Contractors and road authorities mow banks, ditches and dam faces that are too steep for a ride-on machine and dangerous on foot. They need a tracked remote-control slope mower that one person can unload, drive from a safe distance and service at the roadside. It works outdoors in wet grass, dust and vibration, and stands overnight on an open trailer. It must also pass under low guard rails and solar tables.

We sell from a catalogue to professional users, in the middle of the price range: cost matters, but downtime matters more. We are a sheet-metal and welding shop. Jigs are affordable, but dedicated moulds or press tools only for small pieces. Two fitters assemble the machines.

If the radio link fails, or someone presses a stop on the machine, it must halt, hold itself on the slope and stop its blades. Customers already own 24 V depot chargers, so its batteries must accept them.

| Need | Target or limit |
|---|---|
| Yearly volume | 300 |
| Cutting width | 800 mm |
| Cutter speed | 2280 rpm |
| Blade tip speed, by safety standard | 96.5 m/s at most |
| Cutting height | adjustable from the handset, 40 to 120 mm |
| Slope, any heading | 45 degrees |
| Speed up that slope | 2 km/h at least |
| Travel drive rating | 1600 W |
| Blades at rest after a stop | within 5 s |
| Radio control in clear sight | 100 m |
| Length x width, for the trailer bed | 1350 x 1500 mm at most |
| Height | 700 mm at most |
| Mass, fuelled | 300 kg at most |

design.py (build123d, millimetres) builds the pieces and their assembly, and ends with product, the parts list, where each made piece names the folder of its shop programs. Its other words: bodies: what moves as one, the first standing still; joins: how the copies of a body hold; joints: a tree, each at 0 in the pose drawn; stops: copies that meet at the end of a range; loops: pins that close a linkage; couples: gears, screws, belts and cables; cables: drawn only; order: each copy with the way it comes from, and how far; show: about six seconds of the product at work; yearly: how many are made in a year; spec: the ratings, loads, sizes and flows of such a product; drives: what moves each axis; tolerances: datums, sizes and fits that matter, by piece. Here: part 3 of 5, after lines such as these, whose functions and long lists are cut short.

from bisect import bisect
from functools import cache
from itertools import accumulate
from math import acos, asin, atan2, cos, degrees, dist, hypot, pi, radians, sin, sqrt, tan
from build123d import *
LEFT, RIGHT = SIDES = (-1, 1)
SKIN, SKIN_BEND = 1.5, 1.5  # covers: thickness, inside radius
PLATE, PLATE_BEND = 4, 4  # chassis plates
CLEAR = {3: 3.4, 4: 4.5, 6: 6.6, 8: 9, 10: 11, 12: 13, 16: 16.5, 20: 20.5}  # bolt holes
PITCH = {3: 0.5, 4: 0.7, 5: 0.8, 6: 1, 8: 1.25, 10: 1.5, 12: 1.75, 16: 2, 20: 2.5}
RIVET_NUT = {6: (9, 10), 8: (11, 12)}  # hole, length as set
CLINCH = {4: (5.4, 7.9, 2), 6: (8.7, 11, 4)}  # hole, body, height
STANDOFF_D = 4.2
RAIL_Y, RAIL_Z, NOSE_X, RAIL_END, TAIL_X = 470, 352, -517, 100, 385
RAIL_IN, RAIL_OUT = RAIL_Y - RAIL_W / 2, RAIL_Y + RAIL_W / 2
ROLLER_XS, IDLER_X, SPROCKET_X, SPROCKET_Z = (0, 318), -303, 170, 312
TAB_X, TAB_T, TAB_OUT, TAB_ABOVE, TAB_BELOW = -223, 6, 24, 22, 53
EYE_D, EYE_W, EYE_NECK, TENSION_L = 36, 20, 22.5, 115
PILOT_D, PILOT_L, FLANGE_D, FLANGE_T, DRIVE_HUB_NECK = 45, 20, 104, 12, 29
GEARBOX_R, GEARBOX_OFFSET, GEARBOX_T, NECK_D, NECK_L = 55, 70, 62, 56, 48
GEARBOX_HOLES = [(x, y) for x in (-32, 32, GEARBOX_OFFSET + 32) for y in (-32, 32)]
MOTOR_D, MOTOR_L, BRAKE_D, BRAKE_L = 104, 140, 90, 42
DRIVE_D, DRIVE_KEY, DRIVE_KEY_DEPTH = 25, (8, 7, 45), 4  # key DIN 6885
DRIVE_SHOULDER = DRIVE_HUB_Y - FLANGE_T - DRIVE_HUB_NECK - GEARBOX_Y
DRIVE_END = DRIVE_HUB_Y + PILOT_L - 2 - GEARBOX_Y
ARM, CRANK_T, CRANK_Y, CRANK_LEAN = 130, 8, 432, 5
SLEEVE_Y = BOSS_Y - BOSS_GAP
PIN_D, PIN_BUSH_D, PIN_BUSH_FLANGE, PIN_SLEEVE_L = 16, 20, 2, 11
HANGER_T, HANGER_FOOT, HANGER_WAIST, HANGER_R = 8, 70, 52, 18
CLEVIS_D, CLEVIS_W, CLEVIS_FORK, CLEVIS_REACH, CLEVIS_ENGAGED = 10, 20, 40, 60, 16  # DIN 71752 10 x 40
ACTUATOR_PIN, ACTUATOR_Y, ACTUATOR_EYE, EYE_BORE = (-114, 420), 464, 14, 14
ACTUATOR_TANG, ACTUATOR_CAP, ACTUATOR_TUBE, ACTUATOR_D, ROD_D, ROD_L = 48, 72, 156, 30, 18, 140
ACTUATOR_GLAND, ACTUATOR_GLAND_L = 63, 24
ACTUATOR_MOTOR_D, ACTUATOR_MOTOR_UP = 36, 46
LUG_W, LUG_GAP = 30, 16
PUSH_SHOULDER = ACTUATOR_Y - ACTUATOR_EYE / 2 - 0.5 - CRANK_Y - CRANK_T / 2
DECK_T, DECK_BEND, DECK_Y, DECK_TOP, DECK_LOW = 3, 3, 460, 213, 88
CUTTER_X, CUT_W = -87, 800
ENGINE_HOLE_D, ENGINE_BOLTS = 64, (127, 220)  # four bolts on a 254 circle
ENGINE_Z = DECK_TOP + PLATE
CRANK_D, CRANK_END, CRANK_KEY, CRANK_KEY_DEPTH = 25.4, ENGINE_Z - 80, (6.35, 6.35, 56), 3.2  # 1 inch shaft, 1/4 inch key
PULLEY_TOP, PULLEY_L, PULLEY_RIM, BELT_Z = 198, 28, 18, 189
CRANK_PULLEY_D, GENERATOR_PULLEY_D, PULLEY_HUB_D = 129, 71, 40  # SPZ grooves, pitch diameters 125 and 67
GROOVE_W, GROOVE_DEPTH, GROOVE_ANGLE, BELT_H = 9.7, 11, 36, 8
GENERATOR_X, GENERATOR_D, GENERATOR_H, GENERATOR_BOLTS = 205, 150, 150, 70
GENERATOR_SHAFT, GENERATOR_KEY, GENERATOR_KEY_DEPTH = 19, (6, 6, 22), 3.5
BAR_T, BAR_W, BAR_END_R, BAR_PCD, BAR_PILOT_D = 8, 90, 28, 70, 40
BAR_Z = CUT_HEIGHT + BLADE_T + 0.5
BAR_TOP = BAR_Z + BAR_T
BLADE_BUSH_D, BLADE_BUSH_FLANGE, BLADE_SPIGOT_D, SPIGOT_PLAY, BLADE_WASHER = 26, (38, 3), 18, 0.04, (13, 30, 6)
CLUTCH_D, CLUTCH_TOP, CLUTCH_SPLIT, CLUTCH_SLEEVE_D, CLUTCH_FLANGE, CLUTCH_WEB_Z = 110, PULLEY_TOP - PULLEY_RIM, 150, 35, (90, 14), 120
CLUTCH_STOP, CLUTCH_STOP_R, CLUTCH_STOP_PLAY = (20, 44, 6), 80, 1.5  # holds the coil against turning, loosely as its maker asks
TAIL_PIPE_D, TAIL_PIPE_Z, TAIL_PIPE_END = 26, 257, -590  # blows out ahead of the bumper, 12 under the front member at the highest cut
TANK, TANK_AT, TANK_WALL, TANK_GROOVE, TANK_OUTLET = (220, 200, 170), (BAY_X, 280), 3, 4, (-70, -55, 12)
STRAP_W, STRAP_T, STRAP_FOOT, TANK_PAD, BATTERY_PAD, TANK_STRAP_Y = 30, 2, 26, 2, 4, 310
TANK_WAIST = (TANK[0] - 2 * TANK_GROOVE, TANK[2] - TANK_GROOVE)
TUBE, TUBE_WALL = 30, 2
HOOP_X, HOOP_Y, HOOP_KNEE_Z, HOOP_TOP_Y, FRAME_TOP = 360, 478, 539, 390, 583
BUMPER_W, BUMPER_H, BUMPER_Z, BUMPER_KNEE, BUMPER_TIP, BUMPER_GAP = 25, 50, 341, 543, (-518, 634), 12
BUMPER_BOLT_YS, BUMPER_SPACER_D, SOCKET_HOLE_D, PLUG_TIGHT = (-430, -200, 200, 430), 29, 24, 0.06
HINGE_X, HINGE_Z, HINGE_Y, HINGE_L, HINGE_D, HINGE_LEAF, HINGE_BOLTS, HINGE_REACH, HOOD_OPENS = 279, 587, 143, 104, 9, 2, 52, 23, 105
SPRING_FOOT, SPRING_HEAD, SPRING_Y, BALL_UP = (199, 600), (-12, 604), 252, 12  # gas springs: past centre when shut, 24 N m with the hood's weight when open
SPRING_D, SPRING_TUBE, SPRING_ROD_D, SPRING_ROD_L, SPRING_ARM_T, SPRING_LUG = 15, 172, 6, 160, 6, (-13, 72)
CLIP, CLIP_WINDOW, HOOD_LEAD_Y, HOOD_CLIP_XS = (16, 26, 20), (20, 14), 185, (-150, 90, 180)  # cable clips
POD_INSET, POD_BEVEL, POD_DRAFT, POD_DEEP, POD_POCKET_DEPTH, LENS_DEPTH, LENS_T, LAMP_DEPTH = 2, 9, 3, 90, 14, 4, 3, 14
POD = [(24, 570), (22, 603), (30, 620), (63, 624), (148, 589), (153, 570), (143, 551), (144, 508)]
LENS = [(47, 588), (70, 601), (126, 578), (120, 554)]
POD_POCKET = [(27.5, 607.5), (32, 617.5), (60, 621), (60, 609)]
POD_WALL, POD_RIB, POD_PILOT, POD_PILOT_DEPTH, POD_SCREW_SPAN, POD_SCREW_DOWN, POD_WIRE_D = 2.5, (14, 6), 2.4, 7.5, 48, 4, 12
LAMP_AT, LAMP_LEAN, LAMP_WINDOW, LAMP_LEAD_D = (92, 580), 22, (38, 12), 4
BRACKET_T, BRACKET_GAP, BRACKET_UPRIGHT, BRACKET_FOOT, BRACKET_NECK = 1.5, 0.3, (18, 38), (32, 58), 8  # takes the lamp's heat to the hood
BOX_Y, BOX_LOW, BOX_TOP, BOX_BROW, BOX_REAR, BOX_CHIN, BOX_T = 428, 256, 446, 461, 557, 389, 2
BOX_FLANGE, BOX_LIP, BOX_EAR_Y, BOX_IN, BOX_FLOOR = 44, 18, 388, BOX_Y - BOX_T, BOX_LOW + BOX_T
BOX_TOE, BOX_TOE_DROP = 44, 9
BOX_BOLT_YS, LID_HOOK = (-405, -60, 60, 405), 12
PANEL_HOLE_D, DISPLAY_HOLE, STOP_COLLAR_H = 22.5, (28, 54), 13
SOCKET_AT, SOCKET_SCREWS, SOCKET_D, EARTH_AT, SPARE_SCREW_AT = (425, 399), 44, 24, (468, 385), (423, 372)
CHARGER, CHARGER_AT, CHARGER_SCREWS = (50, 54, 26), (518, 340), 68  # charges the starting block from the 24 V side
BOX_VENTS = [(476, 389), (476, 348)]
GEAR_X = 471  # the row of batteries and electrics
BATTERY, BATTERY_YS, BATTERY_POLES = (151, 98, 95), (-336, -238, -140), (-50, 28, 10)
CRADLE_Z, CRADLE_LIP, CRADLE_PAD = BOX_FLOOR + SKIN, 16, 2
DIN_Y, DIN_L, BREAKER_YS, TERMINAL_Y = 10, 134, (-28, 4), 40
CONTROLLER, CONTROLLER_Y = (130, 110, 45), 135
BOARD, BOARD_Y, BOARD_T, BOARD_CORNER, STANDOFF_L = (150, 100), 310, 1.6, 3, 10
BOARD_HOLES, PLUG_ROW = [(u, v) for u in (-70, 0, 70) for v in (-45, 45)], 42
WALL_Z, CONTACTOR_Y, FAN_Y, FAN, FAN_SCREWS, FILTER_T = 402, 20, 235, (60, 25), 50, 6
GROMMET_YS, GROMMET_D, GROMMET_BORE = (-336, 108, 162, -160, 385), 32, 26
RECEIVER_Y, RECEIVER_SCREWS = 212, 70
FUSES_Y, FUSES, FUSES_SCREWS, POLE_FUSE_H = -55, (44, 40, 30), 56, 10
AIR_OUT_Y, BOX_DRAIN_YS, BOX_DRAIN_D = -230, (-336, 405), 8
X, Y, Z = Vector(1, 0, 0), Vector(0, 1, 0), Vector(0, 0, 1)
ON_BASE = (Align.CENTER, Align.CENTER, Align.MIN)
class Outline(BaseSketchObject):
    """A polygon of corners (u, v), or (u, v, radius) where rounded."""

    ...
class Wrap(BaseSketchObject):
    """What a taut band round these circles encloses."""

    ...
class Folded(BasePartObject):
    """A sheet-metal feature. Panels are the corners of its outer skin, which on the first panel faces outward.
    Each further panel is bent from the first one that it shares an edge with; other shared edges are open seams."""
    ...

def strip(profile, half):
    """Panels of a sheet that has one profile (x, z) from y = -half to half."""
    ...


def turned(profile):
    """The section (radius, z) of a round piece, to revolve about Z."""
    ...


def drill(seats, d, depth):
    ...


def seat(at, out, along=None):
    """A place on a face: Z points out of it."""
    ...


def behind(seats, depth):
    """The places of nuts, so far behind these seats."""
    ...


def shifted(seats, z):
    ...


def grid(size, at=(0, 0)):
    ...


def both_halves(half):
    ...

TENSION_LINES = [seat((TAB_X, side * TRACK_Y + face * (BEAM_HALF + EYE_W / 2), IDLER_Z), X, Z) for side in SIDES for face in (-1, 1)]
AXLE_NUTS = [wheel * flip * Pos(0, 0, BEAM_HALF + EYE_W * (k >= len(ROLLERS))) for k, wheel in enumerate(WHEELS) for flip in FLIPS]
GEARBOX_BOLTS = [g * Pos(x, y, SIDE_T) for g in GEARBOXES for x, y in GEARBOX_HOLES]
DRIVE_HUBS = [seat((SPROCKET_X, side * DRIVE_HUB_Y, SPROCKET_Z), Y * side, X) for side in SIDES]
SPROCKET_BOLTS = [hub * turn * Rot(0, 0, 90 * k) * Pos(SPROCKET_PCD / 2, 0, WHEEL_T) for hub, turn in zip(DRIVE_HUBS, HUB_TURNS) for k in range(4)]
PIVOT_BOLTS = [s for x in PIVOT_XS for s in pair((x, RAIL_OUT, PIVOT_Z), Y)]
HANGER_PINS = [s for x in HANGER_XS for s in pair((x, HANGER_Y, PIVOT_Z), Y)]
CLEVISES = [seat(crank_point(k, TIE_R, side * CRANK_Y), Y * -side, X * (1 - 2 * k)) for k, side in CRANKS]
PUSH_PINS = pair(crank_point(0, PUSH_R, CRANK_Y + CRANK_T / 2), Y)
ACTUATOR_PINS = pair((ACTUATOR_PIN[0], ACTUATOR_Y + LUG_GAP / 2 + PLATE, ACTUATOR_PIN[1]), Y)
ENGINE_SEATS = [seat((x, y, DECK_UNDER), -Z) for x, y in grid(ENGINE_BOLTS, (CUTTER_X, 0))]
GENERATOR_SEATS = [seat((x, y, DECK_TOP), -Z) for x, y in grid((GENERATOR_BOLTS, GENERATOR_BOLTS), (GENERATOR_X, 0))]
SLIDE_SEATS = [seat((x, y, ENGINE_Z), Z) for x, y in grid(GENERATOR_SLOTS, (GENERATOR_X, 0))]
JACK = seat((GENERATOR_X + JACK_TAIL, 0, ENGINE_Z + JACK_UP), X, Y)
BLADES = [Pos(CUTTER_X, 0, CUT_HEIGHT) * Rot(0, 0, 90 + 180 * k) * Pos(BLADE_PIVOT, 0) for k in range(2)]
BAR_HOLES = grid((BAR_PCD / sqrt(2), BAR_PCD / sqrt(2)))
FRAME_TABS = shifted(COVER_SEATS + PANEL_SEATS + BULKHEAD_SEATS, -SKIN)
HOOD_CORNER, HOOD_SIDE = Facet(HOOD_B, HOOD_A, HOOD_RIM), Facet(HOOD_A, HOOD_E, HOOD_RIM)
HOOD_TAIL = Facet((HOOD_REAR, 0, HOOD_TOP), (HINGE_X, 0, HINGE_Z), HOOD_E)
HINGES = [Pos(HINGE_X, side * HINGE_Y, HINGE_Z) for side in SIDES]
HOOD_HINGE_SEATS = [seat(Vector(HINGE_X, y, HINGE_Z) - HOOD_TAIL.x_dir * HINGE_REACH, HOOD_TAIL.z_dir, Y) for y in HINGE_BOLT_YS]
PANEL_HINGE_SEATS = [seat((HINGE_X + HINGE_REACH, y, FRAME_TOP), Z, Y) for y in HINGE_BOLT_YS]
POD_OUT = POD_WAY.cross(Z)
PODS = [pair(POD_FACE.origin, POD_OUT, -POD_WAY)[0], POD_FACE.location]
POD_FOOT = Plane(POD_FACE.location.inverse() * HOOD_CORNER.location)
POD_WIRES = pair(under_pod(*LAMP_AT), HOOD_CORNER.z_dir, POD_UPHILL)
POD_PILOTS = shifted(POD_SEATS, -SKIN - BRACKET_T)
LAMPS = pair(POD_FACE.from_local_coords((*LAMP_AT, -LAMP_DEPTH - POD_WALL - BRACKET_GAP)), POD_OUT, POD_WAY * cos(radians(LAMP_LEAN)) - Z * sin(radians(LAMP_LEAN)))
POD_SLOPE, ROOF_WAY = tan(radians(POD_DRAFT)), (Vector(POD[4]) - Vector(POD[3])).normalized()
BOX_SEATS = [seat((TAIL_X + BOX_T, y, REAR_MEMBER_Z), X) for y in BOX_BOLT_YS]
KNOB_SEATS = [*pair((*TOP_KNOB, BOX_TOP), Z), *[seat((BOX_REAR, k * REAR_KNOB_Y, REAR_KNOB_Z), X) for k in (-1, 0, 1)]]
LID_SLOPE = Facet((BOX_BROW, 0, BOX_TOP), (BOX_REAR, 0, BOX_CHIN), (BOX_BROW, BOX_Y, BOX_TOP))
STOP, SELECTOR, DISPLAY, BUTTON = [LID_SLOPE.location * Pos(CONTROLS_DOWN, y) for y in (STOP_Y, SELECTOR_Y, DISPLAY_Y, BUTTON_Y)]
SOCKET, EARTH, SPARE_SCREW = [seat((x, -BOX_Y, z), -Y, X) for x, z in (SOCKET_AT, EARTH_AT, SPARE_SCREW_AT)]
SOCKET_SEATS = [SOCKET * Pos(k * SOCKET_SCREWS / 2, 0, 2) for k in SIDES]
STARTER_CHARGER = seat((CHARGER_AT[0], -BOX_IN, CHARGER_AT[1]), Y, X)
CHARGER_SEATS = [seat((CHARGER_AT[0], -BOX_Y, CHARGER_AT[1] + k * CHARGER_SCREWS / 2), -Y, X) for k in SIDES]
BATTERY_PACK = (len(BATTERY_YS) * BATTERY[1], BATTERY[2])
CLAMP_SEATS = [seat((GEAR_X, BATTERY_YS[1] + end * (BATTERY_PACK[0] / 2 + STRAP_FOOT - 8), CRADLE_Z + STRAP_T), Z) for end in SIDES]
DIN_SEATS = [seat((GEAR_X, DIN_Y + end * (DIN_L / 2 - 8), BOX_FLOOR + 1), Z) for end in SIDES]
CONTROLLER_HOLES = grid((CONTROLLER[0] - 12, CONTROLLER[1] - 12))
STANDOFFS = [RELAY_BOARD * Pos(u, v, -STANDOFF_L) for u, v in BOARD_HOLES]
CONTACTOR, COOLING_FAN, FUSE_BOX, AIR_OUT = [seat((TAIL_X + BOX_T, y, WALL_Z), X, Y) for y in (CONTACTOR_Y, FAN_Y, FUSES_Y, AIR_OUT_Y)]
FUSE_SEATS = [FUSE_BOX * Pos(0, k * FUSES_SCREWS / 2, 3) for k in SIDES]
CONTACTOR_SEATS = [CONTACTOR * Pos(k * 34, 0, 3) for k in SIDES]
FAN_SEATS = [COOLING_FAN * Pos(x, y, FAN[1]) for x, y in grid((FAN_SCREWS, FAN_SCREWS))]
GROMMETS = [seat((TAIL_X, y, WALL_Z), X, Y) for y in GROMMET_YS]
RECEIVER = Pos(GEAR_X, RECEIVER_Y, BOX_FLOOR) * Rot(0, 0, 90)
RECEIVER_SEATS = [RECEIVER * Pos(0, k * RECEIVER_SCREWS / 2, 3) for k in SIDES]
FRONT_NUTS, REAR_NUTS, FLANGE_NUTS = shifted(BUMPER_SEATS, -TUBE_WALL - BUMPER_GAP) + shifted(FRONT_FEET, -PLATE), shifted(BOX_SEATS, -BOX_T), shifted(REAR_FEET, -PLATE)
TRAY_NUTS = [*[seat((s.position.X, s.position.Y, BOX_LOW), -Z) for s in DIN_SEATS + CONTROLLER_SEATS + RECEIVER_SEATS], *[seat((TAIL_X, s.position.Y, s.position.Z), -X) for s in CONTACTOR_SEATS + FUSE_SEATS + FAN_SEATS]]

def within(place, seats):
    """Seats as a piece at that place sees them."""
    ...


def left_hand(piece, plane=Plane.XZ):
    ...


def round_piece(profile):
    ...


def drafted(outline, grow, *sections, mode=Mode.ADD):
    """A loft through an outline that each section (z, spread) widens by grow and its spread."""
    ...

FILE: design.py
def pod_form(wall=0):
    """The pod as a solid that faces +Z, or with a wall its hollow."""
    with BuildPart() as form:
        drafted(POD, -wall, (-wall, 0.5 * wall - POD_BEVEL + 2), *[(-depth, (depth - POD_BEVEL) * POD_SLOPE) for depth in (POD_BEVEL + 0.4 * wall, POD_DEEP)])
        drafted(POD_POCKET, wall, (0, 0), (-POD_POCKET_DEPTH - wall, -POD_POCKET_DEPTH * POD_SLOPE), mode=Mode.SUBTRACT)
        drafted(LENS, wall, (0, 3), (-LENS_DEPTH, LENS_T * POD_SLOPE), (-LENS_DEPTH - LENS_T - wall, 0), mode=Mode.SUBTRACT)
        drafted(LENS, wall - 3, (-LENS_DEPTH, 0), (-LAMP_DEPTH - wall, (LENS_DEPTH - LAMP_DEPTH) * POD_SLOPE), mode=Mode.SUBTRACT)
    return form.part


@cache
def pod_moulding():
    with BuildPart() as pod:
        add(pod_form())
        add(pod_form(POD_WALL), mode=Mode.SUBTRACT)
        with BuildSketch(Plane.XY.offset(-LAMP_DEPTH - POD_WALL)):
            with Locations(Pos(*LAMP_AT) * Rot(0, 0, degrees(atan2(POD_FOOT.z_dir.Y, POD_FOOT.z_dir.X)))):
                with GridLocations(0, POD_SCREW_SPAN, 1, 2):
                    SlotOverall(*POD_RIB)
        ribs = extrude(amount=-30, taper=1, mode=Mode.PRIVATE)
        add(split(ribs, bisect_by=POD_FOOT.offset(BRACKET_T), keep=Keep.TOP, mode=Mode.PRIVATE))
        with BuildSketch(Plane.XY.offset(-LAMP_DEPTH - POD_WALL)):
            with Locations(LAMP_AT):
                RectangleRounded(*LAMP_WINDOW, 2, rotation=-LAMP_LEAN)
        extrude(amount=POD_WALL, taper=POD_DRAFT, mode=Mode.SUBTRACT)
        split(bisect_by=POD_FOOT, keep=Keep.TOP)
    return pod.part


def make_right_lamp_pod():
    with BuildPart() as pod:
        add(pod_moulding())
        drill(within(PODS[1], POD_PILOTS[1::2]), POD_PILOT, POD_PILOT_DEPTH)
    return pod.part


def make_left_lamp_pod():
    return left_hand(make_right_lamp_pod(), Plane.YZ)


def make_lamp_bracket():
    """Its foot is clamped between the hood and the pod's ribs, X uphill from the leads' hole; its upright holds the lamp in the pod's window."""
    (height, width), (length, span) = BRACKET_UPRIGHT, BRACKET_FOOT
    lamp, *screws = within(POD_WIRES[1], [LAMPS[1], *POD_PILOTS[1::2]])
    lean = radians(POD_OUT.get_angle(HOOD_CORNER.z_dir))
    fold = -lamp.position.length / sin(lean)
    foot = both_halves([(fold, width / 2), (fold + BRACKET_NECK, width / 2), (fold + BRACKET_NECK, span / 2), (fold + length, span / 2)])
    with BuildPart() as bracket:
        Folded(BRACKET_T, BRACKET_T, -Z, [(x, y, 0) for x, y in foot], *strip([(fold, 0), (fold + height * cos(lean), height * sin(lean))], width / 2))
        drill(screws, CLEAR[3], 2 * BRACKET_T)
        drill([Pos()], POD_WIRE_D, 2 * BRACKET_T)
        drill([lamp], LAMP_LEAD_D, 2 * BRACKET_T)
    return bracket.part


def make_lamp_lens():
    with BuildPart() as lens:
        with BuildSketch():
            Outline(*[(*c, 2) for c in LENS])
            offset(amount=-0.25)
        extrude(amount=LENS_T)
    return lens.part


# ---------------------------------------------------------------- control box
TRAY_TOP, TRAY_REAR = BOX_TOP - SKIN, BOX_REAR - SKIN


def make_box_tray():
    panels = strip([(TAIL_X + BOX_FLANGE, TRAY_TOP), (TAIL_X, TRAY_TOP), (TAIL_X, BOX_LOW), (TRAY_REAR, BOX_LOW), (TRAY_REAR, BOX_LOW + BOX_FLANGE)], BOX_IN)
    with BuildPart() as tray:
        Folded(BOX_T, BOX_T, -Z, *[panels[k] for k in (2, 3, 1, 0)])
        with BuildSketch(Plane(origin=(TAIL_X + BOX_LIP + BOX_FLANGE, 0, TRAY_TOP))):
            RectangleRounded(2 * BOX_FLANGE, 2 * BOX_EAR_Y, 6)
        extrude(amount=-BOX_T, mode=Mode.SUBTRACT)
        drill(BOX_SEATS, CLEAR[8], 2 * BOX_T)
        drill(KNOB_SEATS, CLINCH[6][0], 2 * BOX_T)
        drill(CLAMP_SEATS, CLEAR[6], 4 * BOX_T)
        drill(STANDOFFS, STANDOFF_D, 2 * BOX_T)
        drill(GROMMETS, GROMMET_D, 2 * BOX_T)
        drill(TRAY_NUTS, CLINCH[4][0], BOX_T)
        drill([Pos(GEAR_X, y, BOX_LOW) for y in BOX_DRAIN_YS], BOX_DRAIN_D, BOX_T)
        with BuildSketch(Plane(COOLING_FAN), Plane(AIR_OUT)):
            for k in range(-3, 4):
                with Locations((0, 7 * k)):
                    SlotOverall(round(2 * sqrt(26**2 - (7 * k) ** 2)), 4.5)
        extrude(amount=-BOX_T, mode=Mode.SUBTRACT)
    return tray.part


def box_end(holes):
    under = LID_SLOPE.offset(-SKIN).origin
    fall = (BOX_TOP - BOX_CHIN) / (BOX_REAR - BOX_BROW)
    with BuildPart() as end:
        with BuildSketch():
            Outline((TAIL_X, BOX_LOW - BOX_TOE_DROP), (TAIL_X + BOX_TOE - BOX_TOE_DROP, BOX_LOW - BOX_TOE_DROP, 3), (TAIL_X + BOX_TOE, BOX_LOW, 10), (TRAY_REAR, BOX_LOW, 8),
                    (TRAY_REAR, under.Z - (TRAY_REAR - under.X) * fall, 2), (under.X + (under.Z - TRAY_TOP) / fall, TRAY_TOP, 2), (TAIL_X, TRAY_TOP))
            for at, d in holes:
                with Locations(at):
                    Circle(d / 2, mode=Mode.SUBTRACT)
        extrude(amount=BOX_T)
    return end.part


def make_left_box_end():
    screws = [((s.position.X, s.position.Z), CLEAR[4]) for s in [*SOCKET_SEATS, *CHARGER_SEATS, SPARE_SCREW]]
    return box_end([(SOCKET_AT, SOCKET_D + 0.5), (EARTH_AT, CLEAR[8]), *screws])


def make_right_box_end():
    return box_end([(at, CLEAR[8]) for at in BOX_VENTS])


def make_box_lid():
    """Its front lip hooks over the tray's wall."""
    front = TAIL_X - 1 - SKIN
    panels = strip([(front, BOX_TOP - LID_HOOK), (front, BOX_TOP), (BOX_BROW, BOX_TOP), (BOX_REAR, BOX_CHIN), (BOX_REAR, BOX_LOW + 1)], BOX_Y)
    with BuildPart() as lid:
        Folded(SKIN, SKIN_BEND, LID_SLOPE.z_dir, *[panels[k] for k in (2, 1, 3, 0)])
        drill(KNOB_SEATS, CLEAR[6] + 1, 2 * SKIN)
        drill([STOP, SELECTOR, BUTTON], PANEL_HOLE_D, 2 * SKIN)
        with Locations(DISPLAY):
            Box(*DISPLAY_HOLE, 4 * SKIN, mode=Mode.SUBTRACT)
    return lid.part

def make_relay_board():
    with BuildPart() as board:
        with BuildSketch():
            RectangleRounded(*BOARD, BOARD_CORNER)
            with Locations(*BOARD_HOLES):
                Circle(1.6, mode=Mode.SUBTRACT)
        extrude(amount=BOARD_T)
    return board.part


# ---------------------------------------------------------------- standard parts
HEX = {4: (7, 2.8, 3.2, 5), 6: (10, 4, 5.2, 7), 8: (13, 5.3, 6.8, 9.2), 10: (16, 6.4, 8.4, 11.4), 12: (18, 7.5, 10.8, 14.4), 16: (24, 10, 14.8, 19.6), 20: (30, 12.5, 18, 24)}  # flats, head, nut, locknut
FLANGE_BOLT = {6: (14, 1.1, 6.6), 8: (18, 1.4, 8.1), 10: (22, 1.8, 9.2)}  # DIN 6921: flange, its thickness, head


def post(d, low, high, at=(0, 0), mode=Mode.ADD):
    """A cylinder along Z from low to high."""
    with Locations((*at, low)):
        Cylinder(d / 2, high - low, align=ON_BASE, mode=mode)


def block(w, d, low, high, at=(0, 0), radius=0, mode=Mode.ADD):
    """A block w by d from z = low to high, with rounded upright edges."""
    with BuildSketch(Plane(origin=(*at, low))) as plan:
        RectangleRounded(w, d, radius) if radius else Rectangle(w, d)
    extrude(plan.sketch, high - low, mode=mode)


def hexagon(flats, low, high):
    corner, edge = flats / sqrt(3), flats * 0.062
    with BuildPart() as prism:
        with BuildSketch(Plane.XY.offset(low)):
            RegularPolygon(corner, 6)
        extrude(amount=high - low)
        revolve(turned([(0, low), (flats / 2 - 0.05, low), (corner + 0.05, low + edge), (corner + 0.05, high - edge), (flats / 2 - 0.05, high), (0, high)]), Axis.Z, mode=Mode.INTERSECT)
    return prism.part


@cache
def make_hex_bolt(d, length):
    with BuildPart() as bolt:
        add(hexagon(HEX[d][0], 0, HEX[d][1]))
        post(d, -length, 0)
    return bolt.part


@cache
def make_flange_bolt(d, length):
    flange, thickness, head = FLANGE_BOLT[d]
    with BuildPart() as bolt:
        revolve(turned([(0, -length), (d / 2 - 0.6, -length), (d / 2, 0.6 - length), (d / 2, 0), (flange / 2, 0), (flange / 2, thickness), (HEX[d][0] / 2 - 1, 2 * thickness), (0, 2 * thickness)]), Axis.Z)
        add(hexagon(HEX[d][0], 0.2, head))
    return bolt.part


@cache
def make_nut(d, locking=False):
    flats, _, height, locked = HEX[d]
    with BuildPart() as nut:
        add(hexagon(flats, 0, height))
        if locking:
            revolve(turned([(0, height), (0.47 * flats, height), (0.47 * flats, (height + locked) / 2), (0.4 * flats, locked), (0, locked)]), Axis.Z)
        Hole(d / 2)
    return nut.part


@cache
def make_round_screw(d, length, head, height, domed=True):
    with BuildPart() as screw:
        revolve(turned([(0, -length), (d / 2, -length), (d / 2, 0), (head / 2, 0), (head / 2, height * (0.35 if domed else 0.9)), (head * (0.25 if domed else 0.45), height), (0, height)]), Axis.Z)
        with BuildSketch(Plane.XY.offset(height)):
            RegularPolygon(0.33 * d, 6)
        extrude(amount=-height / 2, mode=Mode.SUBTRACT)
    return screw.part


@cache
def make_ring(bore, outside, height, *steps):
    """A washer, bush or nut body on z = 0; each step (diameter, low, high) adds a flange or a shank."""
    with BuildPart() as ring:
        for d, low, high in ((outside, 0, height), *steps):
            post(d, low, high)
        Hole(bore / 2)
    return ring.part


def make_grommet(hole, bore, wall):
    return make_ring(bore, hole, wall, (hole + 2.5, -2, 0), (hole + 4, wall, wall + 2))


def make_stud(d, length):
    with BuildPart() as stud:
        post(d, -length, 0)
    return stud.part


def key_room(shaft, key, depth, middle, mode=Mode.ADD):
    """A round-ended parallel key on the +X side of a shaft along Z."""
    with BuildSketch(Plane(origin=(shaft / 2 - depth, 0, middle), x_dir=Z, z_dir=X)) as plan:
        SlotOverall(key[2], key[0])
    extrude(plan.sketch, key[1], mode=mode)


def make_key(shaft, key, depth):
    with BuildPart() as piece:
        key_room(shaft, key, depth, 0)
    return piece.part


CLIP_GROOVE = 1.05


@cache
def make_clevis_pin(grip):
    """ISO 2341 with a groove for an E-clip; the head stands on z = 0."""
    r = CLEVIS_D / 2 - 0.04
    return round_piece([(0, 4), (7.5, 4), (8.5, 3), (8.5, 0), (r, 0), (r, -grip), (4, -grip), (4, -grip - CLIP_GROOVE), (r, -grip - CLIP_GROOVE), (r, -grip - 3), (r - 1, -grip - 4), (0, -grip - 4)])


def make_e_clip():
    with BuildPart() as clip:
        with BuildSketch():
            Circle(8)
            Circle(4, mode=Mode.SUBTRACT)
            Outline((0, -3.4), (9, -5), (9, 5), (0, 3.4), mode=Mode.SUBTRACT)
        extrude(amount=1)
    return clip.part


def make_clevis():
    with BuildPart() as clevis:
        with BuildSketch():
            Outline((-12, -CLEVIS_W / 2, 6), (CLEVIS_FORK + 6, -CLEVIS_W / 2), (CLEVIS_FORK + 6, CLEVIS_W / 2), (-12, CLEVIS_W / 2, 6))
        extrude(amount=CLEVIS_W / 2, both=True)
        with Locations(Plane.YZ):
            post(18, CLEVIS_FORK + 6, CLEVIS_REACH)
            post(10, 0, CLEVIS_REACH, mode=Mode.SUBTRACT)
        block(2 * CLEVIS_FORK, 2 * CLEVIS_W, -CLEVIS_W / 4, CLEVIS_W / 4, mode=Mode.SUBTRACT)
        Hole(CLEVIS_D / 2)
    return clevis.part


def make_bumper_plug():
    bore = (BUMPER_W - 2 * TUBE_WALL, BUMPER_H - 2 * TUBE_WALL)
    with BuildPart() as plug:
        with BuildSketch(Plane.YZ):
            RectangleRounded(BUMPER_W, BUMPER_H, 2 * TUBE_WALL)
        extrude(amount=-3)
        with BuildSketch(*[Plane.YZ.offset(x) for x in (3, 7, 11)]):
            RectangleRounded(bore[0] + PLUG_TIGHT, bore[1] + PLUG_TIGHT, TUBE_WALL)
            offset(amount=-1.5, mode=Mode.SUBTRACT)
        extrude(amount=1)
        with BuildSketch(Plane.YZ):
            RectangleRounded(bore[0] - 2, bore[1] - 2, TUBE_WALL)
            offset(amount=-1.5, mode=Mode.SUBTRACT)
        extrude(amount=12)
    return plug.part


def make_star_knob():
    with BuildPart() as knob:
        with BuildSketch(Plane.XY.offset(9)) as star:
            Circle(16)
            with PolarLocations(19, 7):
                Circle(5.5, mode=Mode.SUBTRACT)
            fillet(star.vertices().filter_by(lambda v: abs(hypot(v.X, v.Y) - 16) < 0.01 and abs(v.Y) > 0.01), 2)
        extrude(amount=13)
        fillet(knob.faces().sort_by(Axis.Z)[-1].edges(), 1.5)
        post(15, 0, 9)
        post(6, -12, 0)
    return knob.part


def hinge_half(knuckles, leaf, stop_from):
    """Half of a butt hinge along Y. A dog on each knuckle's end stops it open."""
    step, sweep = HINGE_L / 5, (360 - HOOD_OPENS) / 2
    dog = [(0, 0), *[(HINGE_D * cos(radians(stop_from + sweep * k / 3)), HINGE_D * sin(radians(stop_from + sweep * k / 3))) for k in range(4)]]
    with BuildPart() as half:
        for k in knuckles:
            with BuildSketch(Plane.XZ.offset((k - 2) * step)):
                Circle(HINGE_D / 2)
                Outline(*leaf[0])
            extrude(amount=step / 2 - 2.1, both=True)
            for way in (w for w in SIDES if 0 <= k + w <= 4):
                with BuildSketch(Plane.XZ.offset((k - 2 + way / 2) * step - way * 2.1)):
                    Circle(HINGE_D / 2)
                    Outline(*dog, mode=Mode.INTERSECT)
                extrude(amount=way * 4.1)
        with BuildSketch(Plane.XZ):
            Outline(*leaf[1])
        extrude(amount=HINGE_L / 2 - 2.1, both=True)
    return half.part


def make_fixed_leaf():
    top = FRAME_TOP - SKIN - HINGE_Z
    leaf = [(0, top), (HINGE_REACH + 10, top), (HINGE_REACH + 10, top - HINGE_LEAF), (0, top - HINGE_LEAF)]
    with BuildPart() as half:
        add(hinge_half((0, 2, 4), ([(0, 0), (0, top - 1), (4, top - 1), (4, 0)], leaf), 0))
        with Locations(Plane.XZ):
            post(4, 2.1 - HINGE_L / 2, HINGE_L / 2 - 2.1)
        drill(within(HINGES[0], PANEL_HINGE_SEATS[:2]), CLEAR[6], 5)
    return half.part


def make_hood_leaf():
    def section(near, far):
        return [((p := HOOD_TAIL.x_dir * -s - HOOD_TAIL.z_dir * n).X, p.Z) for s, n in ((near, SKIN), (far, SKIN), (far, SKIN + HINGE_LEAF), (near, SKIN + HINGE_LEAF))]

    with BuildPart() as half:
        add(hinge_half((1, 3), (section(0, 8), section(7, HINGE_REACH + 10)), (360 - HOOD_OPENS) / 2 + HOOD_OPENS))
        with Locations(Plane.XZ):
            post(4.1, -HINGE_L, HINGE_L, mode=Mode.SUBTRACT)
        drill(within(HINGES[0], HOOD_HINGE_SEATS[:2]), CLEAR[6], 5)
    return half.part


# ---------------------------------------------------------------- bought units
DRIVE_KEY_AT, CRANK_KEY_AT, GENERATOR_KEY_AT = (DRIVE_SHOULDER + DRIVE_END) / 2, (PULLEY_TOP + CRANK_END) / 2 - ENGINE_Z, PULLEY_TOP - PULLEY_L / 2 + 1 - ENGINE_Z
GENERATOR_END = PULLEY_TOP - PULLEY_L + 2 - ENGINE_Z


def make_ball_stud():
    """Ball 10, stud M8 x 16."""
    with BuildPart() as stud:
        add(hexagon(HEX[8][0], 0, 3.5))
        post(8, -16, 0)
        post(6, 3.5, BALL_UP)
        with Locations((0, 0, BALL_UP)):
            Sphere(5)
    return stud.part


def spring_half(way, d, length, bore=0):
    """The rod or the cylinder of a gas spring along X, with its ball socket at the origin."""
    with BuildPart() as half:
        post(SPRING_D, -5, 7.5)
        with Locations(seat((0, 0, 0), X * way)):
            post(9, 6, 20)
            post(d, 20, length)
            if bore:
                post(bore, 30, length, mode=Mode.SUBTRACT)
        Sphere(5.05, mode=Mode.SUBTRACT)
        post(8.6, -5, 0, mode=Mode.SUBTRACT)
    return half.part


def make_gas_spring():
    return spring_half(-1, SPRING_D, SPRING_TUBE, SPRING_ROD_D + 0.1)


def make_gas_spring_rod():
    return spring_half(1, SPRING_ROD_D, SPRING_ROD_L)


def make_cable_clip():
    with BuildPart() as clip:
        block(CLIP[0], CLIP[1], 0, CLIP[2])
        with BuildSketch(Plane.YZ):
            with Locations((0, CLIP[2] / 2)):
                RectangleRounded(*CLIP_WINDOW, 3)
        extrude(amount=CLIP[0], both=True, mode=Mode.SUBTRACT)
    return clip.part


def make_edge_trim():
    """Its origin is on the sheet's edge; the sheet lies toward +X."""
    with BuildPart() as trim:
        with BuildSketch(Plane.XZ):
            Outline((-2, -SKIN - 1.5, 2), (7, -SKIN - 1.5), (7, -SKIN), (0, -SKIN), (0, 0), (7, 0), (7, 1.5), (-2, 1.5, 2))
        extrude(amount=40, both=True)
    return trim.part


def make_gearbox():
    with BuildPart() as box:
        with BuildSketch():
            Wrap((0, 0, GEARBOX_R), (GEARBOX_OFFSET, 0, GEARBOX_R))
        extrude(amount=-GEARBOX_T)
        fillet(box.faces().sort_by(Axis.Z)[0].edges(), 2.5)
        post(NECK_D, 0, NECK_L)
        chamfer(box.faces().sort_by(Axis.Z)[-1].edges(), 1)
        post(30.1, -50, NECK_L, mode=Mode.SUBTRACT)
        drill([Pos(*at) for at in GEARBOX_HOLES], 8, 20)
    return box.part


def make_gearbox_shaft():
    with BuildPart() as shaft:
        post(30, -49.9, DRIVE_SHOULDER)
        post(DRIVE_D - 0.02, DRIVE_SHOULDER, DRIVE_END)
        key_room(DRIVE_D, DRIVE_KEY, DRIVE_KEY_DEPTH, DRIVE_KEY_AT, Mode.SUBTRACT)
        post(10, DRIVE_END - 25, DRIVE_END, mode=Mode.SUBTRACT)
    return shaft.part


def make_track_motor():
    with BuildPart() as motor:
        with Locations((GEARBOX_OFFSET, 0, -GEARBOX_T)):
            post(MOTOR_D - 6, -MOTOR_L, 0)
            for low in (-14, -MOTOR_L):
                post(MOTOR_D, low, low + 14)
        block(24, 50, -GEARBOX_T - MOTOR_L + 14, -GEARBOX_T - MOTOR_L + 64, (GEARBOX_OFFSET + MOTOR_D / 2, 0), 4)  # terminal box
    return motor.part


def make_motor_brake():
    with BuildPart() as brake:
        post(BRAKE_D, -GEARBOX_T - MOTOR_L - BRAKE_L, -GEARBOX_T - MOTOR_L, (GEARBOX_OFFSET, 0))
        fillet(brake.faces().sort_by(Axis.Z)[0].edges(), 6)
    return brake.part


def make_actuator():
    """Its rear pin is the origin; it pushes along X."""
    with BuildPart() as case:
        with BuildSketch(Plane.XZ):
            Outline((-11, -11, 8), (ACTUATOR_TANG, -11), (ACTUATOR_TANG, 11), (-11, 11, 8))
            Circle(CLEVIS_D / 2, mode=Mode.SUBTRACT)
            with Locations((ACTUATOR_TANG - 10, 0)):
                SlotOverall(18, 9, mode=Mode.SUBTRACT)
        extrude(amount=LUG_GAP / 2 - 0.5, both=True)
        with BuildSketch(Plane.YZ.offset(ACTUATOR_TANG)):  # gear case
            Wrap((0, 0, 12), (0, ACTUATOR_MOTOR_UP, ACTUATOR_MOTOR_D / 2))
        extrude(amount=ACTUATOR_CAP - ACTUATOR_TANG)
        with Locations(Plane.YZ):
            post(ACTUATOR_D + 3, ACTUATOR_TANG, ACTUATOR_CAP)
            post(ACTUATOR_D, ACTUATOR_CAP, ACTUATOR_TUBE)
            post(ACTUATOR_MOTOR_D - 2, ACTUATOR_CAP, ACTUATOR_TUBE - 6, (0, ACTUATOR_MOTOR_UP))
            post(ROD_D + 0.1, ACTUATOR_TANG + 4, ACTUATOR_TUBE, mode=Mode.SUBTRACT)
        post(6, -ACTUATOR_GLAND_L, -ACTUATOR_D / 2, (ACTUATOR_GLAND, 0))
        for rib, d in enumerate((8, 8, 8, 11)):  # the gland's ribs and its nut
            post(d, 2.2 * rib - ACTUATOR_GLAND_L, 2.2 * rib - ACTUATOR_GLAND_L + 1.4, (ACTUATOR_GLAND, 0))
    return case.part


def make_actuator_rod():
    """Its eye is the origin."""
    with BuildPart() as rod:
        with Locations(Plane.YZ):
            post(ROD_D, -ROD_L, -16)
        with BuildSketch(Plane.XZ):
            Wrap((-14, 0, 6), (0, 0, 12))
            Circle(EYE_BORE / 2, mode=Mode.SUBTRACT)
        extrude(amount=ACTUATOR_EYE / 2, both=True)
    return rod.part


def make_engine():
    """Vertical shaft, cylinder forward; the origin is on the crank, in the mounting face."""
    with BuildPart() as engine:
        post(220, 0, 45)
        post(ENGINE_HOLE_D - 1, -PLATE, 0)
        for x, y in grid(ENGINE_BOLTS):
            block(30, 42, 0, 30, (x, y * 0.95), 12)
        block(224, 216, 45, 170, radius=45)
        with Locations(seat((0, 0, 102), -X)):
            post(104, 100, 232)
        for fin in range(10):
            block(4, 136, 42, 162, (-122 - 11 * fin, 0))
        block(48, 132, 44, 160, (-252, 0), 8)  # cylinder head
        block(28, 96, 58, 146, (-290, 0), 10)  # rocker cover
        block(50, 50, 85, 130, (-245, 85), 6)  # carburettor
        post(22, 45, 170, (70, 118))  # oil filler
        post(30.1, -PLATE, 60, mode=Mode.SUBTRACT)
        drill([Pos(*at) for at in grid(ENGINE_BOLTS)], 10, 25)
    return engine.part


def make_crankshaft():
    with BuildPart() as shaft:
        post(30, PULLEY_TOP - ENGINE_Z, 59.9)
        post(CRANK_D - 0.02, CRANK_END - ENGINE_Z, PULLEY_TOP - ENGINE_Z)
        key_room(CRANK_D, CRANK_KEY, CRANK_KEY_DEPTH, CRANK_KEY_AT, Mode.SUBTRACT)
        post(12, CRANK_END - ENGINE_Z, CRANK_END - ENGINE_Z + 36, mode=Mode.SUBTRACT)
    return shaft.part


def make_engine_shroud():
    with BuildPart() as shroud:
        for z, fan, nose in ((170, 158, (-185, 0, 82)), (212, 160, (-185, 0, 84)), (266, 138, (-105, 0, 66))):
            with BuildSketch(Plane.XY.offset(z)):
                Wrap((0, 0, fan), nose)
        loft(ruled=True)
        post(210, 266, 286)
        with BuildSketch(Plane.XY.offset(286)):
            with PolarLocations(66, 24):
                SlotOverall(60, 6)
        extrude(amount=-6, mode=Mode.SUBTRACT)
        block(104, 84, 80, 185, (-215, 152), 16)  # air cleaner
        block(60, 40, 170, 185, (-195, 100))
    return shroud.part


def make_silencer():
    with BuildPart() as silencer:
        with Locations(Plane.YZ):
            post(104, -300, -130, (-150, 104))
        fillet(silencer.edges().filter_by(GeomType.CIRCLE), 14)
        with Locations(Plane.XZ):
            post(30, 66, 110, (-252, 104))
        with BuildLine(Plane.XZ.offset(150)) as way:
            FilletPolyline((-285, 90), (-315, 90), (-365, TAIL_PIPE_Z - ENGINE_Z), (TAIL_PIPE_END - CUTTER_X, TAIL_PIPE_Z - ENGINE_Z), radius=35)
        with BuildSketch(Plane(origin=way.line @ 0, z_dir=way.line % 0)) as pipe:
            Circle(TAIL_PIPE_D / 2)
            Circle(TAIL_PIPE_D / 2 - 1.5, mode=Mode.SUBTRACT)
        sweep(pipe.sketch, way.line)
    return silencer.part


def make_clutch_coil():
    """The part that stands still: coil, brake and a slotted tab."""
    width, _, thickness = CLUTCH_STOP
    with BuildPart() as coil:
        post(CLUTCH_D, CLUTCH_SPLIT, CLUTCH_TOP - 3)
        with BuildSketch(Plane.XY.offset(CLUTCH_TOP - 3)):
            Wrap((-CLUTCH_STOP_R, 0, 16), (0, 0, 40))
            with Locations((-CLUTCH_STOP_R, 0)):
                Rectangle(width + CLUTCH_STOP_PLAY, thickness + CLUTCH_STOP_PLAY, mode=Mode.SUBTRACT)
        extrude(amount=-3)
        Hole(CLUTCH_SLEEVE_D / 2 + 0.05)
    return coil.part


def make_clutch_rotor():
    flange, thickness = CLUTCH_FLANGE
    spigot = (BAR_PILOT_D - SPIGOT_PLAY) / 2
    with BuildPart() as rotor:
        revolve(turned([(15, BAR_Z + 0.5), (spigot - 1, BAR_Z + 0.5), (spigot, BAR_Z + 1.5), (spigot, BAR_TOP), (flange / 2, BAR_TOP), (flange / 2, BAR_TOP + thickness),
                        (CLUTCH_D / 2, BAR_TOP + thickness), (CLUTCH_D / 2, CLUTCH_SPLIT - 0.5), (CLUTCH_SLEEVE_D / 2, CLUTCH_SPLIT - 0.5),
                        (CLUTCH_SLEEVE_D / 2, CLUTCH_TOP - 2.9), (CLUTCH_SLEEVE_D / 2 + 4, CLUTCH_TOP - 2.9), (CLUTCH_SLEEVE_D / 2 + 4, CLUTCH_TOP),
                        (CRANK_D / 2 + 0.5, CLUTCH_TOP), (CRANK_D / 2, CLUTCH_TOP - 0.5), (CRANK_D / 2, CRANK_END - 4), (CLEAR[12] / 2, CRANK_END - 4), (CLEAR[12] / 2, CLUTCH_WEB_Z), (15, CLUTCH_WEB_Z)]), Axis.Z)
        reach = CRANK_D / 2 + CRANK_KEY[1] - CRANK_KEY_DEPTH + 0.3
        block(reach, CRANK_KEY[0], CRANK_END, CLUTCH_TOP, (reach / 2, 0), mode=Mode.SUBTRACT)
        drill([Pos(*at, BAR_TOP) for at in BAR_HOLES], 10, thickness + 2)
    return rotor.part


def make_starter():
    with BuildPart() as starter:
        post(66, 52, 170, (45, -141))
        block(30, 34, 100, 150, (88, -150), 8)  # solenoid
    return starter.part


def make_generator():
    with BuildPart() as generator:
        post(GENERATOR_D - 12, 0, GENERATOR_H)
        for low in (0, GENERATOR_H - 22):
            post(GENERATOR_D, low, low + 22)
        with BuildSketch(Plane.XY.offset(GENERATOR_H)):
            with PolarLocations(46, 12):
                SlotOverall(34, 8)
        extrude(amount=-6, mode=Mode.SUBTRACT)
        block(50, 24, 70, 120, (0, -GENERATOR_D / 2), 4)  # regulator and terminals
        post(25.1, 0, 60, mode=Mode.SUBTRACT)
        drill([Pos(*at) for at in grid((GENERATOR_BOLTS, GENERATOR_BOLTS))], 8, 20)
    return generator.part


def make_generator_shaft():
    with BuildPart() as shaft:
        post(25, PULLEY_TOP - ENGINE_Z, 59.9)
        post(GENERATOR_SHAFT - 0.02, GENERATOR_END, PULLEY_TOP - ENGINE_Z)
        key_room(GENERATOR_SHAFT, GENERATOR_KEY, GENERATOR_KEY_DEPTH, GENERATOR_KEY_AT, Mode.SUBTRACT)
        post(10, GENERATOR_END, GENERATOR_END + 22, mode=Mode.SUBTRACT)
    return shaft.part


def make_belt():
    pulleys = [(0, 0, CRANK_PULLEY_D / 2), (GENERATOR_X - CUTTER_X, 0, GENERATOR_PULLEY_D / 2)]
    with BuildPart() as belt:
        with BuildSketch():
            Wrap(*pulleys)
        extrude(amount=GROOVE_W / 2, both=True)
        inner = GROOVE_W / 2 - BELT_H * tan(radians(GROOVE_ANGLE / 2))
        for z, grow in ((-GROOVE_W / 2, 0), (-inner, -BELT_H), (inner, -BELT_H), (GROOVE_W / 2, 0)):
            with BuildSketch(Plane.XY.offset(z)):
                Wrap(*pulleys, grow=grow)
        loft(ruled=True, mode=Mode.SUBTRACT)
    return belt.part


def make_fuel_tank():
    """The outlet is on top; a weighted hose hangs from it and follows the fuel on any slope."""
    x, y, high = TANK_OUTLET
    with BuildPart() as tank:
        Box(*TANK, align=ON_BASE)
        fillet(tank.edges(), 18)
        with BuildSketch(Plane.XZ.offset(TANK_AT[1] - TANK_STRAP_Y)):  # the strap's groove
            Rectangle(2 * TANK[0], 3 * TANK[2])
            RectangleRounded(TANK_WAIST[0], 2 * TANK_WAIST[1], 14, mode=Mode.SUBTRACT)
        extrude(amount=STRAP_W / 2 + 0.5, both=True, mode=Mode.SUBTRACT)
        post(62, TANK[2] - 2, TANK[2] + 28, (0, -40))  # filler cap
        post(16, TANK[2] - 2, TANK[2] + high + 8, (x, y))
        with Locations(Plane.YZ):
            post(8, x - 16, x, (y, TANK[2] + high))
        with BuildPart(Pos(0, 0, TANK_WALL), mode=Mode.SUBTRACT) as room:
            Box(TANK_WAIST[0] - 2 * TANK_WALL, TANK[1] - 2 * TANK_WALL, TANK_WAIST[1] - 2 * TANK_WALL, align=ON_BASE)
            fillet(room.edges(), 18 - TANK_WALL)
        post(5, TANK[2] / 2, TANK[2] + high + 2, (x, y), Mode.SUBTRACT)
        with Locations(Plane.YZ):
            post(4, x - 16, x, (y, TANK[2] + high), Mode.SUBTRACT)
    return tank.part


POLES, POLE_TOP = [(BATTERY_POLES[0], side * BATTERY_POLES[1]) for side in SIDES], BATTERY[2] + BATTERY_POLES[2]


def make_battery():
    with BuildPart() as battery:
        Box(*BATTERY, align=ON_BASE)
        fillet(battery.edges(), 3)
        for at in POLES:
            block(14, 14, BATTERY[2], POLE_TOP, at)
        drill([Pos(*at, POLE_TOP) for at in POLES], 5, 9)
    return battery.part


def make_pole_fuse():
    with BuildPart() as fuse:
        block(20, 20, 0, POLE_FUSE_H, radius=3)
        post(5, -7, 0)
    return fuse.part


def make_fuse_box():
    with BuildPart() as box:
        block(20, FUSES_SCREWS + 12, 0, 3, radius=4)
        block(FUSES[0], FUSES[1], 0, FUSES[2], radius=3)
        drill(within(FUSE_BOX, FUSE_SEATS), CLEAR[4], 4)
    return box.part


def make_tank_pad():
    """Foam tape, 3 thick, as the strap squeezes it."""
    with BuildPart() as pad:
        block(TANK_WAIST[0] - 30, STRAP_W - 5, 0, TANK_PAD)
    return pad.part


def make_battery_pad():
    """Foam tape, 6 thick, as the strap squeezes it; it lines the strap's top and legs."""
    half, low = BATTERY_PACK[0] / 2, -BATTERY[2] / 2
    side = [(half, 0), (half, low), (half + BATTERY_PAD, low), (half + BATTERY_PAD, BATTERY_PAD, STRAP_T)]
    with BuildPart() as pad:
        with BuildSketch(Plane.XZ):
            Outline(*side, *[(-c[0], *c[1:]) for c in side[::-1]])
        extrude(amount=(STRAP_W - 5) / 2, both=True)
    return pad.part


def make_cradle_pad():
    """Foam tape, 3 thick, as the batteries squeeze it."""
    with BuildPart() as pad:
        block(CRADLE_PAD, BATTERY_PACK[0], CRADLE_LIP - 12, CRADLE_LIP)
    return pad.part


def make_air_filter():
    with BuildPart() as pad:
        post(FAN[0], 0, FILTER_T)
    return pad.part


def make_din_rail():
    """Top-hat rail, EN 60715, 35 x 7.5."""
    with BuildPart() as rail:
        with BuildSketch(Plane.XZ):
            half = [(13.5, 0), (13.5, 6.5), (17.5, 6.5), (17.5, 7.5), (12.5, 7.5), (12.5, 1)]
            Outline(*half, *[(-x, z) for x, z in half[::-1]])
        extrude(amount=DIN_L / 2, both=True)
        drill(within(Pos(GEAR_X, DIN_Y, BOX_FLOOR), DIN_SEATS), CLEAR[4], 2)
    return rail.part


def rail_device(width, half):
    """A device that clips on the top-hat rail; half is its outline (x, z)."""
    clip = [(0, 7.5), (17.6, 7.5), (17.6, 6.5), (17, 6.5), (17.6, 4)]
    with BuildPart() as device:
        with BuildSketch(Plane.XZ):
            Outline(*clip[1:], *half, *[(-x, z) for x, z in [*clip[1:], *half][::-1]])
        extrude(amount=width / 2, both=True)
    return device.part


def make_breaker(width):
    return rail_device(width, [(40, 4), (40, 50), (22, 50), (22, 72), (5, 72), (4, 82)])


def make_terminal_block():
    return rail_device(44, [(36, 4), (36, 40), (26, 48)])


def make_controller():
    length, width, height = CONTROLLER
    with BuildPart() as case:
        block(length, width, 0, 3, radius=4)
        block(length - 36, width, 3, height, radius=3)
        for k in range(-5, 6):
            block(length - 36, 4, height - 10, height, (0, 8 * k), mode=Mode.SUBTRACT)
        for end in SIDES:
            block(18, width - 26, 3, 20, (end * (length / 2 - 9), 0))  # terminals
        drill([Pos(*at) for at in CONTROLLER_HOLES], CLEAR[4], 4)
    return case.part


def make_contactor():
    with BuildPart() as contactor:
        block(80, 24, 0, 3, radius=4)
        block(52, 46, 0, 46, radius=5)
        for side in SIDES:
            post(12, 46, 60, (side * 14, 0))
        drill(within(CONTACTOR, CONTACTOR_SEATS), CLEAR[4], 4)
    return contactor.part


def make_fan():
    with BuildPart() as fan:
        block(FAN[0], FAN[0], 0, FAN[1], radius=4)
        Hole(FAN[0] / 2 - 2)
        post(26, 2, FAN[1])
        with PolarLocations(20, 7):
            with Locations(Pos(0, 0, FAN[1] / 2) * Rot(40, 0, 0)):
                Box(17, 14, 1.2)
        drill(within(COOLING_FAN, FAN_SEATS), CLEAR[4], FAN[1])
    return fan.part


def make_receiver():
    with BuildPart() as receiver:
        block(28, RECEIVER_SCREWS + 12, 0, 3, radius=3)
        block(32, RECEIVER_SCREWS - 16, 0, 22, radius=3)
        post(8, 22, 32, (-6, -18))  # antenna socket
        drill(within(RECEIVER, RECEIVER_SEATS), CLEAR[4], 4)
    return receiver.part


def make_starter_charger():
    with BuildPart() as charger:
        block(20, CHARGER_SCREWS + 12, 0, 2, radius=4)
        block(CHARGER[0], CHARGER[1], 0, CHARGER[2], radius=3)
        drill(within(STARTER_CHARGER, CHARGER_SEATS), CLEAR[4], 5)
    return charger.part


def make_antenna():
    with BuildPart() as antenna:
        block(40, 9, 0, 1, radius=1)
    return antenna.part


def make_lamp():
    with BuildPart() as lamp:
        block(36, 10, 0, 3, radius=2)
        with GridLocations(11, 0, 3, 1):
            post(7, 3, 6)
    return lamp.part


# ---------------------------------------------------------------- controls
def make_stop_button():
    return round_piece([(0, -14), (11, -14), (11, STOP_COLLAR_H), (14, STOP_COLLAR_H), (14, 15), (10, 15), (10, 18), (20, 18), (20, 32, 3), (13.5, 33), (13, 32.2), (12, 32.2), (11.5, 33), (0, 33)])


def make_selector():
    with BuildPart() as selector:
        post(22, -14, 0)
        post(30, 0, 8)
        with BuildSketch(Plane.XY.offset(8)):
            SlotOverall(32, 11, rotation=-35)
        extrude(amount=17, taper=6)
    return selector.part


def make_push_button():
    return round_piece([(0, -30), (9.5, -30), (9.5, -14), (11, -14), (11, 0), (13.5, 0), (12, 2.5), (8.5, 2.5), (8.5, 1), (7.5, 1), (7.5, 3), (0, 3)])


def make_contact_block():
    with BuildPart() as contacts:
        block(40, 30, 0, 44, radius=2)
        post(22, 0, 16, mode=Mode.SUBTRACT)
    return contacts.part


def make_display():
    length, width = DISPLAY_HOLE
    with BuildPart() as display:
        block(length + 8, width + 8, 0, 4, radius=2)
        block(length - 4, width - 6, 3, 4, mode=Mode.SUBTRACT)
        block(length - 0.4, width - 0.4, -22, 0)
        with BuildSketch(Plane.YZ):
            for side in SIDES:  # snap barbs
                Outline((side * (width / 2 - 1), -SKIN), (side * (width / 2 + 0.5), -SKIN), (side * (width / 2 - 1), -12))
        extrude(amount=4, both=True)
    return display.part


def make_charging_socket():
    with BuildPart() as socket:
        block(34, 30, 0, 15, radius=5)
        fillet(socket.faces().sort_by(Axis.Z)[-1].edges(), 3)
        with BuildSketch():
            SlotCenterToCenter(SOCKET_SCREWS, 11)
        extrude(amount=2)
        post(SOCKET_D, -24, 0)
        drill(within(SOCKET, SOCKET_SEATS), CLEAR[4], 3)
    return socket.part


# ---------------------------------------------------------------- fasteners: name: (standard, shape, places)
def flange_bolts(d, length, seats):
    return {"bought": f"DIN 6921 M{d}x{length} serrated flange bolt, 8.8, zinc plated", "finish": "zinc steel", "threads": [thread(True, d, (0, 0, 0), (0, 0, -length))]}, make_flange_bolt(d, length), seats


def hex_bolts(d, length, seats, finish="brass"):
    return {"bought": f"ISO4017 M{d}x{length}", "finish": finish}, make_hex_bolt(d, length), seats


def locknuts(d, seats):
    return {"bought": f"ISO10511 M{d}"}, make_nut(d, True), seats


def pan_screws(d, length, seats):
    return {"bought": f"ISO7045 M{d}x{length}"}, make_round_screw(d, length, *{3: (5.6, 2.4), 4: (8, 3.1)}[d]), seats


def washers(d, seats):
    return {"bought": f"ISO7089 M{d}"}, make_ring(*{10: (10.5, 20, 2), 16: (17, 30, 3)}[d]), seats


def rivet_nuts(d, seats):
    hole, length = RIVET_NUT[d]
    return {"bought": f"M{d} steel rivet nut, flush head, knurled", "finish": "zinc steel", "threads": [thread(False, d, (0, 0, 0), (0, 0, length))]}, make_ring(d, hole, length), behind(seats, 0)


def clinch_nuts(d, seats):
    hole, body, height = CLINCH[d]
    return {"bought": f"CLINCH M{d}"}, make_ring(d, body, height, (hole, -0.9, 0)), seats


def thread(male, d, start, end, pitch=None):
    return {"male": male, "d": d, "pitch": pitch or PITCH[d], "from": list(start), "to": list(end)}


def tapped(d, spots, face, depth):
    return [thread(False, d, (*at, face), (*at, face + depth)) for at in spots]


PUSH_SLEEVE_L = PUSH_SHOULDER + ACTUATOR_EYE + 1
CLEVIS_PINS = shifted(CLEVISES, CLEVIS_W / 2)
ACTUATOR_GRIP, CLEVIS_GRIP = LUG_GAP + 2 * PLATE + 0.5, CLEVIS_W + 0.5
CAP_SEATS = shifted(DRIVE_HUBS, PILOT_L + PLATE)
PULLEY_CAP = seat((GENERATOR_X, 0, PULLEY_TOP - PULLEY_L - PLATE), -Z)
BLADE_SEATS = behind(BLADES, BLADE_BUSH_FLANGE[1])
RIVET_NUTS = FRONT_NUTS + REAR_NUTS + FLANGE_NUTS + FRAME_TABS
# Tightening: axle nuts 130 N m (33 kN), pivot bolts 130 N m (42 kN), centre and blade bolts 70 N m (30 kN),
# hanger and actuator bolts and the pulley screw 30 N m (15 kN), all others to their grade.
FASTENERS = {
    "Axle nut": ({"bought": "ISO10511 M20", "finish": "brass"}, make_nut(20, True), AXLE_NUTS),

    "Tension screw": ({"bought": f"ROD M12x{TENSION_L}"}, make_stud(12, TENSION_L), shifted(TENSION_LINES, IDLER_X + CLEAR[20] / 2 + TENSION_L - TAB_X)),
    "Tension nut": ({"bought": "ISO4032 M12", "finish": "brass"}, make_nut(12), behind(TENSION_LINES, TAB_T / 2) + shifted(TENSION_LINES, TAB_T / 2)),
    "Gearbox bolt": flange_bolts(8, 20, GEARBOX_BOLTS),
    "Sprocket bolt, thread lock": hex_bolts(10, 20, SPROCKET_BOLTS),
    "Hub screw, thread lock": ({"bought": "ISO7380 M10x25", "finish": "blackened steel"}, make_round_screw(10, 25, 17.5, 5.5), CAP_SEATS),
    "Pivot bolt": hex_bolts(16, 100, PIVOT_BOLTS[:2]),
    "Rear pivot bolt": hex_bolts(16, 100, PIVOT_BOLTS[2:], "blackened steel"),
    "Pivot washer": washers(16, behind(PIVOT_BOLTS, RAIL_OUT - SLEEVE_Y)),
    "Pivot nut": locknuts(16, behind(PIVOT_BOLTS, RAIL_OUT - SLEEVE_Y + 3)),
    "Hanger bolt": hex_bolts(10, 35, shifted(HANGER_PINS, PIN_SLEEVE_L + 2)),
    "Lift washer": washers(10, shifted(HANGER_PINS, PIN_SLEEVE_L) + shifted(PUSH_PINS, PUSH_SLEEVE_L)),
    "Lift nut": locknuts(10, behind(HANGER_PINS, HANGER_T) + behind(PUSH_PINS, CRANK_T)),
    "Actuator bolt": hex_bolts(10, 60, shifted(PUSH_PINS, PUSH_SLEEVE_L + 2)),
    "Tie rod nut": ({"bought": "ISO4032 M10"}, make_nut(10), [c * seat((CLEVIS_REACH, 0, 0), X, Y) for c in CLEVISES]),
    "Clevis pin": ({"bought": "ISO 2341 clevis pin 10 x 25, grooved", "finish": "zinc steel"}, make_clevis_pin(CLEVIS_GRIP), CLEVIS_PINS),
    "Actuator pin": ({"bought": "ISO 2341 clevis pin 10 x 29, grooved", "finish": "brass"}, make_clevis_pin(ACTUATOR_GRIP), ACTUATOR_PINS),
    "E-clip": ({"bought": "DIN6799 8"}, make_e_clip(), behind(CLEVIS_PINS, CLEVIS_GRIP) + behind(ACTUATOR_PINS, ACTUATOR_GRIP)),
    "Engine bolt": flange_bolts(10, 25, ENGINE_SEATS),
    "Generator bolt": flange_bolts(8, 20, GENERATOR_SEATS),
    "Slide bolt": flange_bolts(8, 20, SLIDE_SEATS),
    "Slide nut": locknuts(8, behind(SLIDE_SEATS, PLATE + DECK_T)),
    "Jack screw": hex_bolts(8, 60, behind([JACK], 0), "zinc steel"),
